**Hand-over after visit: small-batch synthesis laboratory**

The customer runs air-sensitive reactions in batches of up to 20 mL. They need a 50 mL round-bottom reaction flask with three necks: one upright, and two leaning outward on opposite sides. It hangs in a clamp over a magnetic stirrer. They want to see the charge and never fill past half.

**It must fit what they own**
- Upright neck: standard taper 24/40 socket. Side necks: 14/20 sockets. Both to ASTM E676.
- Side fittings are held by arms set 20° from upright (±2°), in one plane with the centre neck.
- Heating block: spherical well 52 mm across, 15 mm deep.
- Clamp on the centre neck: padded jaws 25 mm tall and 10 mm thick, opening 20 to 40 mm.
- Joint clips take rims up to 36 mm (centre) and 22 mm (sides), and need 1 mm of lip to hook under.
- Leave at least 18 mm clear between the centre rim and each side rim, for clips and fingers.
- Drying basket cell: 125 mm wide, 110 mm high.
- They weigh flask and batch on a 120 g balance, so the empty flask may weigh 90 g at most.

**Duty**
- Full vacuum inside. No pressure above atmospheric.
- Users push side stoppers home with up to 40 N while the flask hangs in its clamp.
- Dry-ice bath at -78 °C, dry heat at 180 °C, autoclave at 121 °C.
- Contents: water, ethanol, acetone, dichloromethane, hydrochloric acid. Nothing may collect on ledges inside.

**Business**
We expect 5,000 a year across this customer and similar laboratories. To sell at about 60 dollars, it has to cost us no more than 35 dollars to make. Process and suppliers are open.

The designer's answer:

**What the duty asks of the body**

Full vacuum puts 0.1 MPa on the outside. It also pulls the cones in: 0.1 × π/4 × 24² = 45 N at the centre and 0.1 × π/4 × 14.5² = 17 N at each side.

The harder case is the 40 N push on a side stopper. The flask hangs by its centre neck, so the push bends that neck. Heat adds its own stress whenever one face of the wall is hotter than the other.

**One material for everything the charge touches**

The charge must be visible, and the wall must stand dichloromethane, acid, -78 °C and 180 °C. That points to glass. Soda-lime glass expands about 9 millionths per kelvin and borosilicate 3.3 only 3.3, so the same temperature difference stresses borosilicate roughly a third as much. Fused silica does better still, but costs more and needs a hotter flame, which works against the 35 dollars. All pieces are borosilicate glass 3.3, so they can be fused together without expansion mismatch.

**A bulb sized by the heating well**

A sphere of 50 mm outside leaves 1 mm a side in the 52 mm well. With a 2 mm wall the inside radius is 23 mm, and 4/3 × π × 23³ gives 51 mL. A 20 mL batch stays below half.

Vacuum stresses the wall by 0.1 × 24 / (2 × 2) = 0.6 MPa in compression, so vacuum alone doesn't need 2 mm. The wall is chosen to match the 2 mm side tubes, so thickness doesn't jump at their seals. A 3 mm bulb would add about 12 g, which uses up the whole 90 g.

**Side necks that lean 20° and still reach the bulb**

The arms fix the lean. The rim gap pushes the side mouths outward and the basket cell limits them. I put each mouth centre 46 mm from the axis and 89 mm above the bottom. The gap between beads is then 20.4 mm and the overall width 109.6 mm.

From there, a straight tube at 20° passes 21.3 mm from the bulb's centre. With a tube radius of 9.25 mm its outer edge lies at 30.6 mm, outside the 25 mm bulb. There are two ways out:

- Keep the tube straight and move it inward. Even with the tube's outer edge just tangent to the bulb, the 18 mm gap then needs the side mouths about 10 mm higher or 12 mm lower. Higher puts them above the centre rim and gives a sideways knock a longer lever on the seal. Lower can bring their rims within about 2 mm of the clamp's jaws, which leaves little room for the joint clips.
- Bend the tube 10° inward at a radius of 40 mm. Its axis then passes 14.7 mm from the centre and its outer edge 23.95 mm, so the whole tube lands on the bulb.

I take the bend. The glassblower makes it in the flame while the seal is still hot. The outer edge meets the bulb about 19 mm above the bottom, clear of the 15 mm well. The bores run downhill into the bulb without a ledge.

The seal between side tube and bulb is blended at 1.5 mm outside and 3.5 mm inside. The difference is one wall thickness, which keeps the wall nearly even round the corner.

**Sockets ground before they are fused on**

The taper is 1 in 10 on the diameter, so a diameter error of 0.15 mm moves the seat by 1.5 mm. The cones need grinding. One option is to form the sockets on the finished flask and grind them there, but each side socket would then have to be trued on a leaning axis with the whole flask swinging round it. Instead each socket is a loose, straight piece that is chucked on its own axis, ground, and then fused on. An error in the seal only leans or shifts the neck.

Three features follow:

- The bore is tooled hot with 0.15 mm a side left for grinding.
- Below the cone the bore widens, from 20 to 26 mm at the centre and from 12.5 to 14.5 mm at the sides, so the lap runs out freely.
- An 8 mm shank separates the nominal end of the cone from the seal, to keep the flame off the ground face. This makes the flask 98.5 mm high, which the basket allows.

At the mouth, hot-tooled radii of 1 and 0.8 mm leave lead-ins about 0.8 and 0.6 mm wide after grinding. The taper's slope of 0.05 is below the friction of greased glass, about 0.1, so a seated cone stays in by itself.

**Rims and grip**

Rolled beads of 32 and 20 mm give the clips lips of 2.2 and 1.4 mm. The centre socket's outside stays plain for about 33 mm below its bead, for the 25 mm jaws. That leaves 8 mm above the jaws for the centre clip. Even at the lowest grip the side necks are about 12 mm from the socket, against a jaw thickness of 10 mm.

**Where the 40 N push goes**

At the side socket, the greased cone wedges outward with 40 / (0.1 + 0.05) = 267 N. Over a cone 13.5 mm in mean diameter and 20 mm long that is 0.31 MPa. The wall is thinnest just under the bead, 1.6 mm, and the hoop stress at the bore there is 0.31 × (8.6² + 7.0²) / (8.6² - 7.0²) = 1.5 MPa. With the 17 N from vacuum added it is 2.2 MPa.

At the centre socket, the worst grip is right under the bead. The push acts 44 mm from that section, giving 1,780 N mm. On a ring of 27.6 by 23.4 mm, with a section modulus of 1,000 mm³, that is 1.8 MPa, plus 0.2 MPa direct pull. Both sockets stay well below the 7 MPa usually allowed in this glass.

**Lathe and bench work at 5,000 a year**

A glass furnace and blow moulds would have to be paid for by 5,000 flasks a year, and a mould would still leave the ground sockets to make. The price aim decides for tube:

- The bulb and its 31 mm neck are blown on the glass lathe. The bulb is only 1.6 times the neck's diameter.
- The side tubes are sealed on and bent in the flame.
- The sockets are tooled from tube on a tapered mandrel.

Each socket ends in the same diameter and wall as the neck it meets: 31 by 2.5 mm at the centre, 18.5 by 2 mm at the sides. Both side sockets are the same piece. Only the cork ring, which isn't in the model yet, would be bought in finished.

**Order of assembly**

1. Tool the three sockets, anneal them, grind the cones and gauge them.
2. Blow the bulb and centre neck.
3. Open one port, seal on its tube, blow the seal out and bend the tube. Repeat opposite while the body is hot, then anneal.
4. Hold the sockets on taper plugs in a jig at 0° and ±20°, and butt-seal first the centre one, then the sides.
5. Anneal the whole flask at 560 °C, check it for strain in polarised light, gauge the cones again and leak-test.

**Check against the brief**

- Visible batch of 20 mL, below half: met, the bulb is clear and half is 25.5 mL.
- Joints: met in nominal size, 24 and 14.5 mm at the mouths, 1 in 10. Each socket is gauged after sealing.
- Lean: 20° in one plane, met as drawn; the jig has to hold ±2°.
- Heating well: met, 50 mm in 52 mm, side tubes clear of the rim.
- Clamp: met, 33 mm of plain neck for 25 mm jaws, 25.3 to 27.6 mm across in an opening of 20 to 40 mm.
- Clips: met in size, 32 and 20 mm (limits 36 and 22 mm) with lips of about 2.2 and 1.4 mm (1 mm needed). Their hold is to be tested.
- Rim gap: met, 20.4 mm against 18 mm.
- Basket: met, 109.6 mm wide and 98.5 mm high in a cell of 125 by 110 mm.
- Mass: met, 78 g of the 90 g allowed.
- Vacuum: 0.6 MPa in the plain bulb, by calculation. The stress round the ports and the tightness are to be tested.
- Push of 40 N: the sockets hold by calculation, 2.2 MPa at worst. The side tubes' seals at the bulb are to be tested.
- Temperatures: met for slow changes, as 180 °C is far below the glass's strain point of about 515 °C and cold alone doesn't harm it. Sudden changes are to be tested.
- Contents: met with the flask upright; the glass stands all five, and the bores have no ledges that face up. Pouring is still open, as told below.
- Cost of 35 dollars: not costed. Tube instead of moulds, identical side sockets and loose grinding serve it. The cork ring and the leaflet count towards it. Tube, glasswork, grinding and these two have to be priced before release.

Weak spots that remain:

- The bend stops a long straight probe in a side neck, so it belongs in the centre.
- Levering sideways on a side neck can crack its seal, and the broken glass can cut. A leaflet, still to be written, has to tell users to line up the arms first and never to lift or steer it by a side neck. The sideways load that the seal bears must be worked out too.
- Pressure inside pushes the stoppers out, and hot solvent can follow. The same leaflet has to forbid warming or reacting a charge with every neck shut: one stays open to a bubbler or the vacuum line.
- When pouring, the shoulder below the centre cone holds back a little liquid until the neck points steeply down. Unless the customer agrees to pour that steeply, the shoulder must become longer and gentler.
- Hydrofluoric acid and hot strong alkali attack the glass.
- Off its clamp, the flask can't stand by itself, so a cork ring has to be added: 60 mm across and 15 mm thick, with a 30 mm hole. The bulb would sink 5 mm into the hole, well below the side tubes. The ring would weigh about 8 g, so with 20 mL of dichloromethane the balance would carry 78 + 27 + 8 = 113 g of its 120 g. Only 7 g is left for a stirring bar, stoppers and thicker glass, so the customer must say what stays on during weighing. The necks make the flask top-heavy, and only friction on the cork keeps it upright; that hold is to be tested.

design.py (build123d, millimetres) builds the pieces and their assembly, and ends with product, the parts list, where each made piece names the folder of its shop programs. Its other words: joins: how the copies of a body hold; order: each copy with the way it comes from, and how far; stands: false if it is held, hung or bolted down; yearly: how many are made in a year; spec: the ratings, loads, sizes and flows of such a product.

FILE: design.py
"""Heavy-wall 50 mL round-bottom flask of borosilicate glass, with three ground sockets fused to its necks."""
from collections import namedtuple
from math import pi

from build123d import *


BULB_D = 50
BULB_WALL = 2
HEIGHT = 98.5
TAPER = 1 / 10  # on the diameter, ASTM E676

# mouth, length: the ground cone; top, foot: the socket's outside; bead, bead_h: the rim;
# tube, wall: the neck below; shoulder: the drop from socket to neck
# lead: the fire-polished radius that guides a cone into the mouth
Neck = namedtuple("Neck", "mouth length top foot bead bead_h tube wall shoulder lead")
CENTRE = Neck(24, 40, 27.8, 25.3, 32, 6, 31, 2.5, 2, 1)  # 24/40 socket, ASTM E676
SIDE = Neck(14.5, 20, 17.4, 16, 20, 4.2, 18.5, 2, 1.8, 0.8)  # 14/20 socket, ASTM E676
STOCK = 0.15  # a side, ground out of the tooled bore
SHANK = 8  # from a ground cone to its socket's seal, so that the flame spares the cone

SIDE_TILT = 20  # socket from the vertical
SIDE_X, SIDE_Z = 46, 89  # middle of a side mouth
SIDE_STRAIGHT = 36  # from the mouth to the bend
BEND_R, BEND_ANGLE = 40, 10  # the tube turns in toward the bulb
SIDE_ROOT = 34  # from the bend on, ending inside the bulb

SHOULDER_R = 4
STEP_R = 1  # where a socket meets its shoulder
BEAD_BLEND = 0.5
NECK_BLEND = 3  # centre neck to bulb
SEAL_BLEND = 1.5  # side tube to bulb; inside it is one wall larger, which keeps the wall even
PAST = 1  # a bore runs this far past an open end

FRICTION, GREASE_SHEAR = 0.1, 0.002  # usual for a greased ground joint (N/mm2)

BULB_Z = BULB_D / 2
NECK_TOP = HEIGHT - CENTRE.length - SHANK
SIDE_SEAL = SIDE.length + SHANK  # below a side mouth
CENTRE_MOUTH = Pos(0, 0, HEIGHT)
SIDE_MOUTHS = [Rot(0, 0, turn) * Pos(SIDE_X, 0, SIDE_Z) * Rot(0, SIDE_TILT, 0) for turn in (0, 180)]


def half_section(*corners):
    """A closed outline through corners (r, z, radius)."""
    with BuildSketch() as section:
        Polygon(*[c[:2] for c in corners], align=None)
        for r, z, radius in corners:
            if radius:
                fillet(section.vertices().sort_by_distance((r, z))[0], radius)
    return section.sketch


def socket_outside(n):
    """Half section of bead, socket, shoulder and shank, with the mouth at z = 0."""
    bead_centre, end = (n.bead / 2 - n.bead_h / 2, -n.bead_h / 2), -n.length - SHANK
    body = half_section(
        (0, 0, 0), (0, end, 0), (n.tube / 2, end, 0),
        (n.tube / 2, -n.length - n.shoulder, SHOULDER_R), (n.foot / 2, -n.length, STEP_R),
        (n.top / 2, -n.bead_h / 2, 0), (bead_centre[0], 0, 0))
    with BuildSketch() as section:
        add(body)
        with Locations(bead_centre):
            Circle(n.bead_h / 2)
        fillet(section.vertices().sort_by_distance((n.top / 2, -n.bead_h))[0], BEAD_BLEND)
    return section.sketch


def tooled_bore(n):
    """Half section of the bore as it leaves the flame: rounded mouth, raw cone, wider shank."""
    wide, bore, end = n.mouth / 2 - STOCK, n.tube / 2 - n.wall, -n.length - SHANK - PAST
    return half_section(
        (0, PAST, 0), (0, end, 0), (bore, end, 0),
        (bore, -n.length - n.shoulder - n.wall / 2, SHOULDER_R - n.wall / 2),
        (wide - n.length * TAPER / 2, -n.length, STEP_R),
        (wide, 0, n.lead), (n.top / 2, 0, 0), (n.top / 2, PAST, 0))


def ground_cone(n):
    """Small and wide end (r, z) of the plain 1:10 cone, which runs out in the shoulder and the rounded mouth."""
    return [(n.mouth / 2 + z * TAPER / 2, z) for z in (-n.length - n.shoulder, 0)]


def socket(n):
    outside, bore = socket_outside(n), tooled_bore(n)
    small, wide = ground_cone(n)
    with BuildPart() as part:
        with BuildSketch(Plane.XZ):
            add(outside)
            add(bore, mode=Mode.SUBTRACT)
            Polygon((0, 0), (0, small[1]), small, wide, align=None, mode=Mode.SUBTRACT)
        revolve(axis=Axis.Z)
    return part.part


def make_centre_socket():
    return socket(CENTRE)


def make_side_socket():
    return socket(SIDE)


def bulb_section(inside=False):
    """Half section of the bulb blended into the centre neck: its outside, or the room in it."""
    bulb_r, neck_r = BULB_D / 2 - inside * BULB_WALL, CENTRE.tube / 2 - inside * CENTRE.wall
    with BuildSketch() as section:
        with Locations((0, BULB_Z)):
            Circle(bulb_r)
            split(bisect_by=Plane.YZ)
            Rectangle(neck_r, NECK_TOP - BULB_Z + inside * PAST, align=Align.MIN)
        root = (neck_r, BULB_Z + (bulb_r**2 - neck_r**2) ** 0.5)
        fillet(section.vertices().sort_by_distance(root)[0], NECK_BLEND + inside * BULB_WALL)
    return section.sketch


def three_necked(inside=False):
    """The bulb with two bent side tubes blended into it: its outside, or the room in it."""
    centre, wall = bulb_section(inside), inside * SIDE.wall
    with BuildPart() as tube:
        with BuildSketch(Plane.XY.offset(-SIDE_STRAIGHT)) as section:
            Circle(SIDE.tube / 2 - wall)
        revolve(axis=Axis((-BEND_R, 0, -SIDE_STRAIGHT), (0, 1, 0)), revolution_arc=BEND_ANGLE)
        extrude(tube.faces().filter_by(GeomType.PLANE).sort_by(Axis.Z)[0], SIDE_ROOT)
        extrude(section.sketch, SIDE_STRAIGHT - SIDE_SEAL + inside * PAST)
    with BuildPart() as body:
        with BuildSketch(Plane.YZ):
            add(centre)
        revolve(axis=Axis.Z)
        with Locations(*SIDE_MOUTHS):
            add(tube.part)
        fillet(body.edges(Select.NEW), SEAL_BLEND + wall)
    return body.part


def make_flask():
    outside, room = three_necked(), three_necked(inside=True)
    with BuildPart() as flask:
        add(outside)
        add(room, mode=Mode.SUBTRACT)
    return flask.part


if __name__ == "__main__":
    side_socket = make_side_socket()
    assembly = Compound(children=[
        Location((0, 0, 0)) * make_flask(),  # Flask-1
        CENTRE_MOUTH * make_centre_socket(),  # Centre socket-1
        *[mouth * side_socket for mouth in SIDE_MOUTHS],  # Side socket
    ])


def joint_acts(n, copy, mouth, push):
    """Seating a greased cone with the hand's push, then twisting and freeing it (N, N mm)."""
    cone = f"NS {int(n.mouth)}/{n.length} cone"
    radius = n.mouth / 2 - n.length * TAPER / 4
    wedge = push / (FRICTION + TAPER / 2)
    drag = GREASE_SHEAR * 2 * pi * radius * n.length
    torque = round((FRICTION * wedge + drag) * radius)
    pull = round((FRICTION - TAPER / 2) * wedge + drag, 1)
    both = {"mate": cone, "hold": copy, "at": list(mouth.position), "by": ["taper", "grease"], "source": "worked"}
    return [
        {"act": f"ground joint: seat the {cone}", "from": 0, "to": n.length, **both,
         "curve": [[0, 0], [n.length - 2, 0], [n.length - 0.5, 1], [n.length, push]]},
        {"act": f"twist the {cone} to spread the grease", "from": 0, "to": 90, **both,
         "curve": [[0, 0], [3, torque], [90, torque]]},
        {"act": f"ground joint: pull the {cone}", "from": 0, "to": n.length, **both,
         "curve": [[0, 0], [0.1, pull], [1, 1], [n.length, 0.3]]},
    ]


centre_acts = joint_acts(CENTRE, "Centre socket-1", CENTRE_MOUTH, 15)
side_acts = joint_acts(SIDE, "Side socket-1", SIDE_MOUTHS[0], 10)  # the other side is alike

GLASS = {"material": "borosilicate glass 3.3", "finish": "clear"}
SOCKETS = {"Centre socket-1": CENTRE_MOUTH, "Side socket-1": SIDE_MOUTHS[0], "Side socket-2": SIDE_MOUTHS[1]}

product = {
    "name": "Angled three-neck round-bottom flask, 50 mL",
    "yearly": 5000,
    "pieces": {
        "Flask": {"folder": "flask", **GLASS},
        # grinding frosts the cone; the short fire-polished shank takes the same inside finish
        "Centre socket": {"folder": "centre_socket", **GLASS, "inside": "frosted glass"},
        "Side socket": {"folder": "side_socket", **GLASS, "inside": "frosted glass"},
    },
    # butt seals in the flame, each finished socket held on a taper plug in a jig; then annealed as one
    "joins": [[copy, "Flask-1", "weld"] for copy in SOCKETS],
    "order": [{"put": ["Flask-1"]},
              *[{"put": [copy], "from": list(mouth.z_axis.direction), "travel": 30} for copy, mouth in SOCKETS.items()]],
    "stands": False,  # a round bottom: it is held by its centre neck, in the hand or the user's clamp
    "spec": {
        "size": [110, BULB_D, HEIGHT],
        "grams": 78,
        "mates": [["Centre socket-1", "NS 24/40 socket"], ["Side socket-1", "NS 14/20 socket"]],
        "loads": [{"in": "Flask-1", "bar": -1},  # full vacuum
                  {"on": "Side socket-1", "newtons": 40, "at": list(SIDE_MOUTHS[0].position),
                   "way": list(-SIDE_MOUTHS[0].z_axis.direction)}],  # a side cone pushed hard home, the centre neck held
        "wetted": ["Flask-1", *SOCKETS],
        "meets": ["water", "ethanol", "acetone", "dichloromethane", "hydrochloric acid", "autoclave"],
        "range_c": [-80, 200],
        "flows": [{"of": "water", "bar": 0, "in": list((mouth * Pos(0, 0, -2)).position),
                   "out": [0, 0, HEIGHT - 2], "bore": 12} for mouth in SIDE_MOUTHS],
        "acts": [
            {"act": "lift", "mate": "bench", "grip": "Centre socket-1",
             "at": [0, -CENTRE.top / 2, HEIGHT - CENTRE.bead_h],
             "from": 0, "to": 100, "by": ["weight"], "curve": [[0, 0.8], [100, 0.8]], "source": "worked"},
            *centre_acts[:2], *side_acts, centre_acts[2],
        ],
    },
}
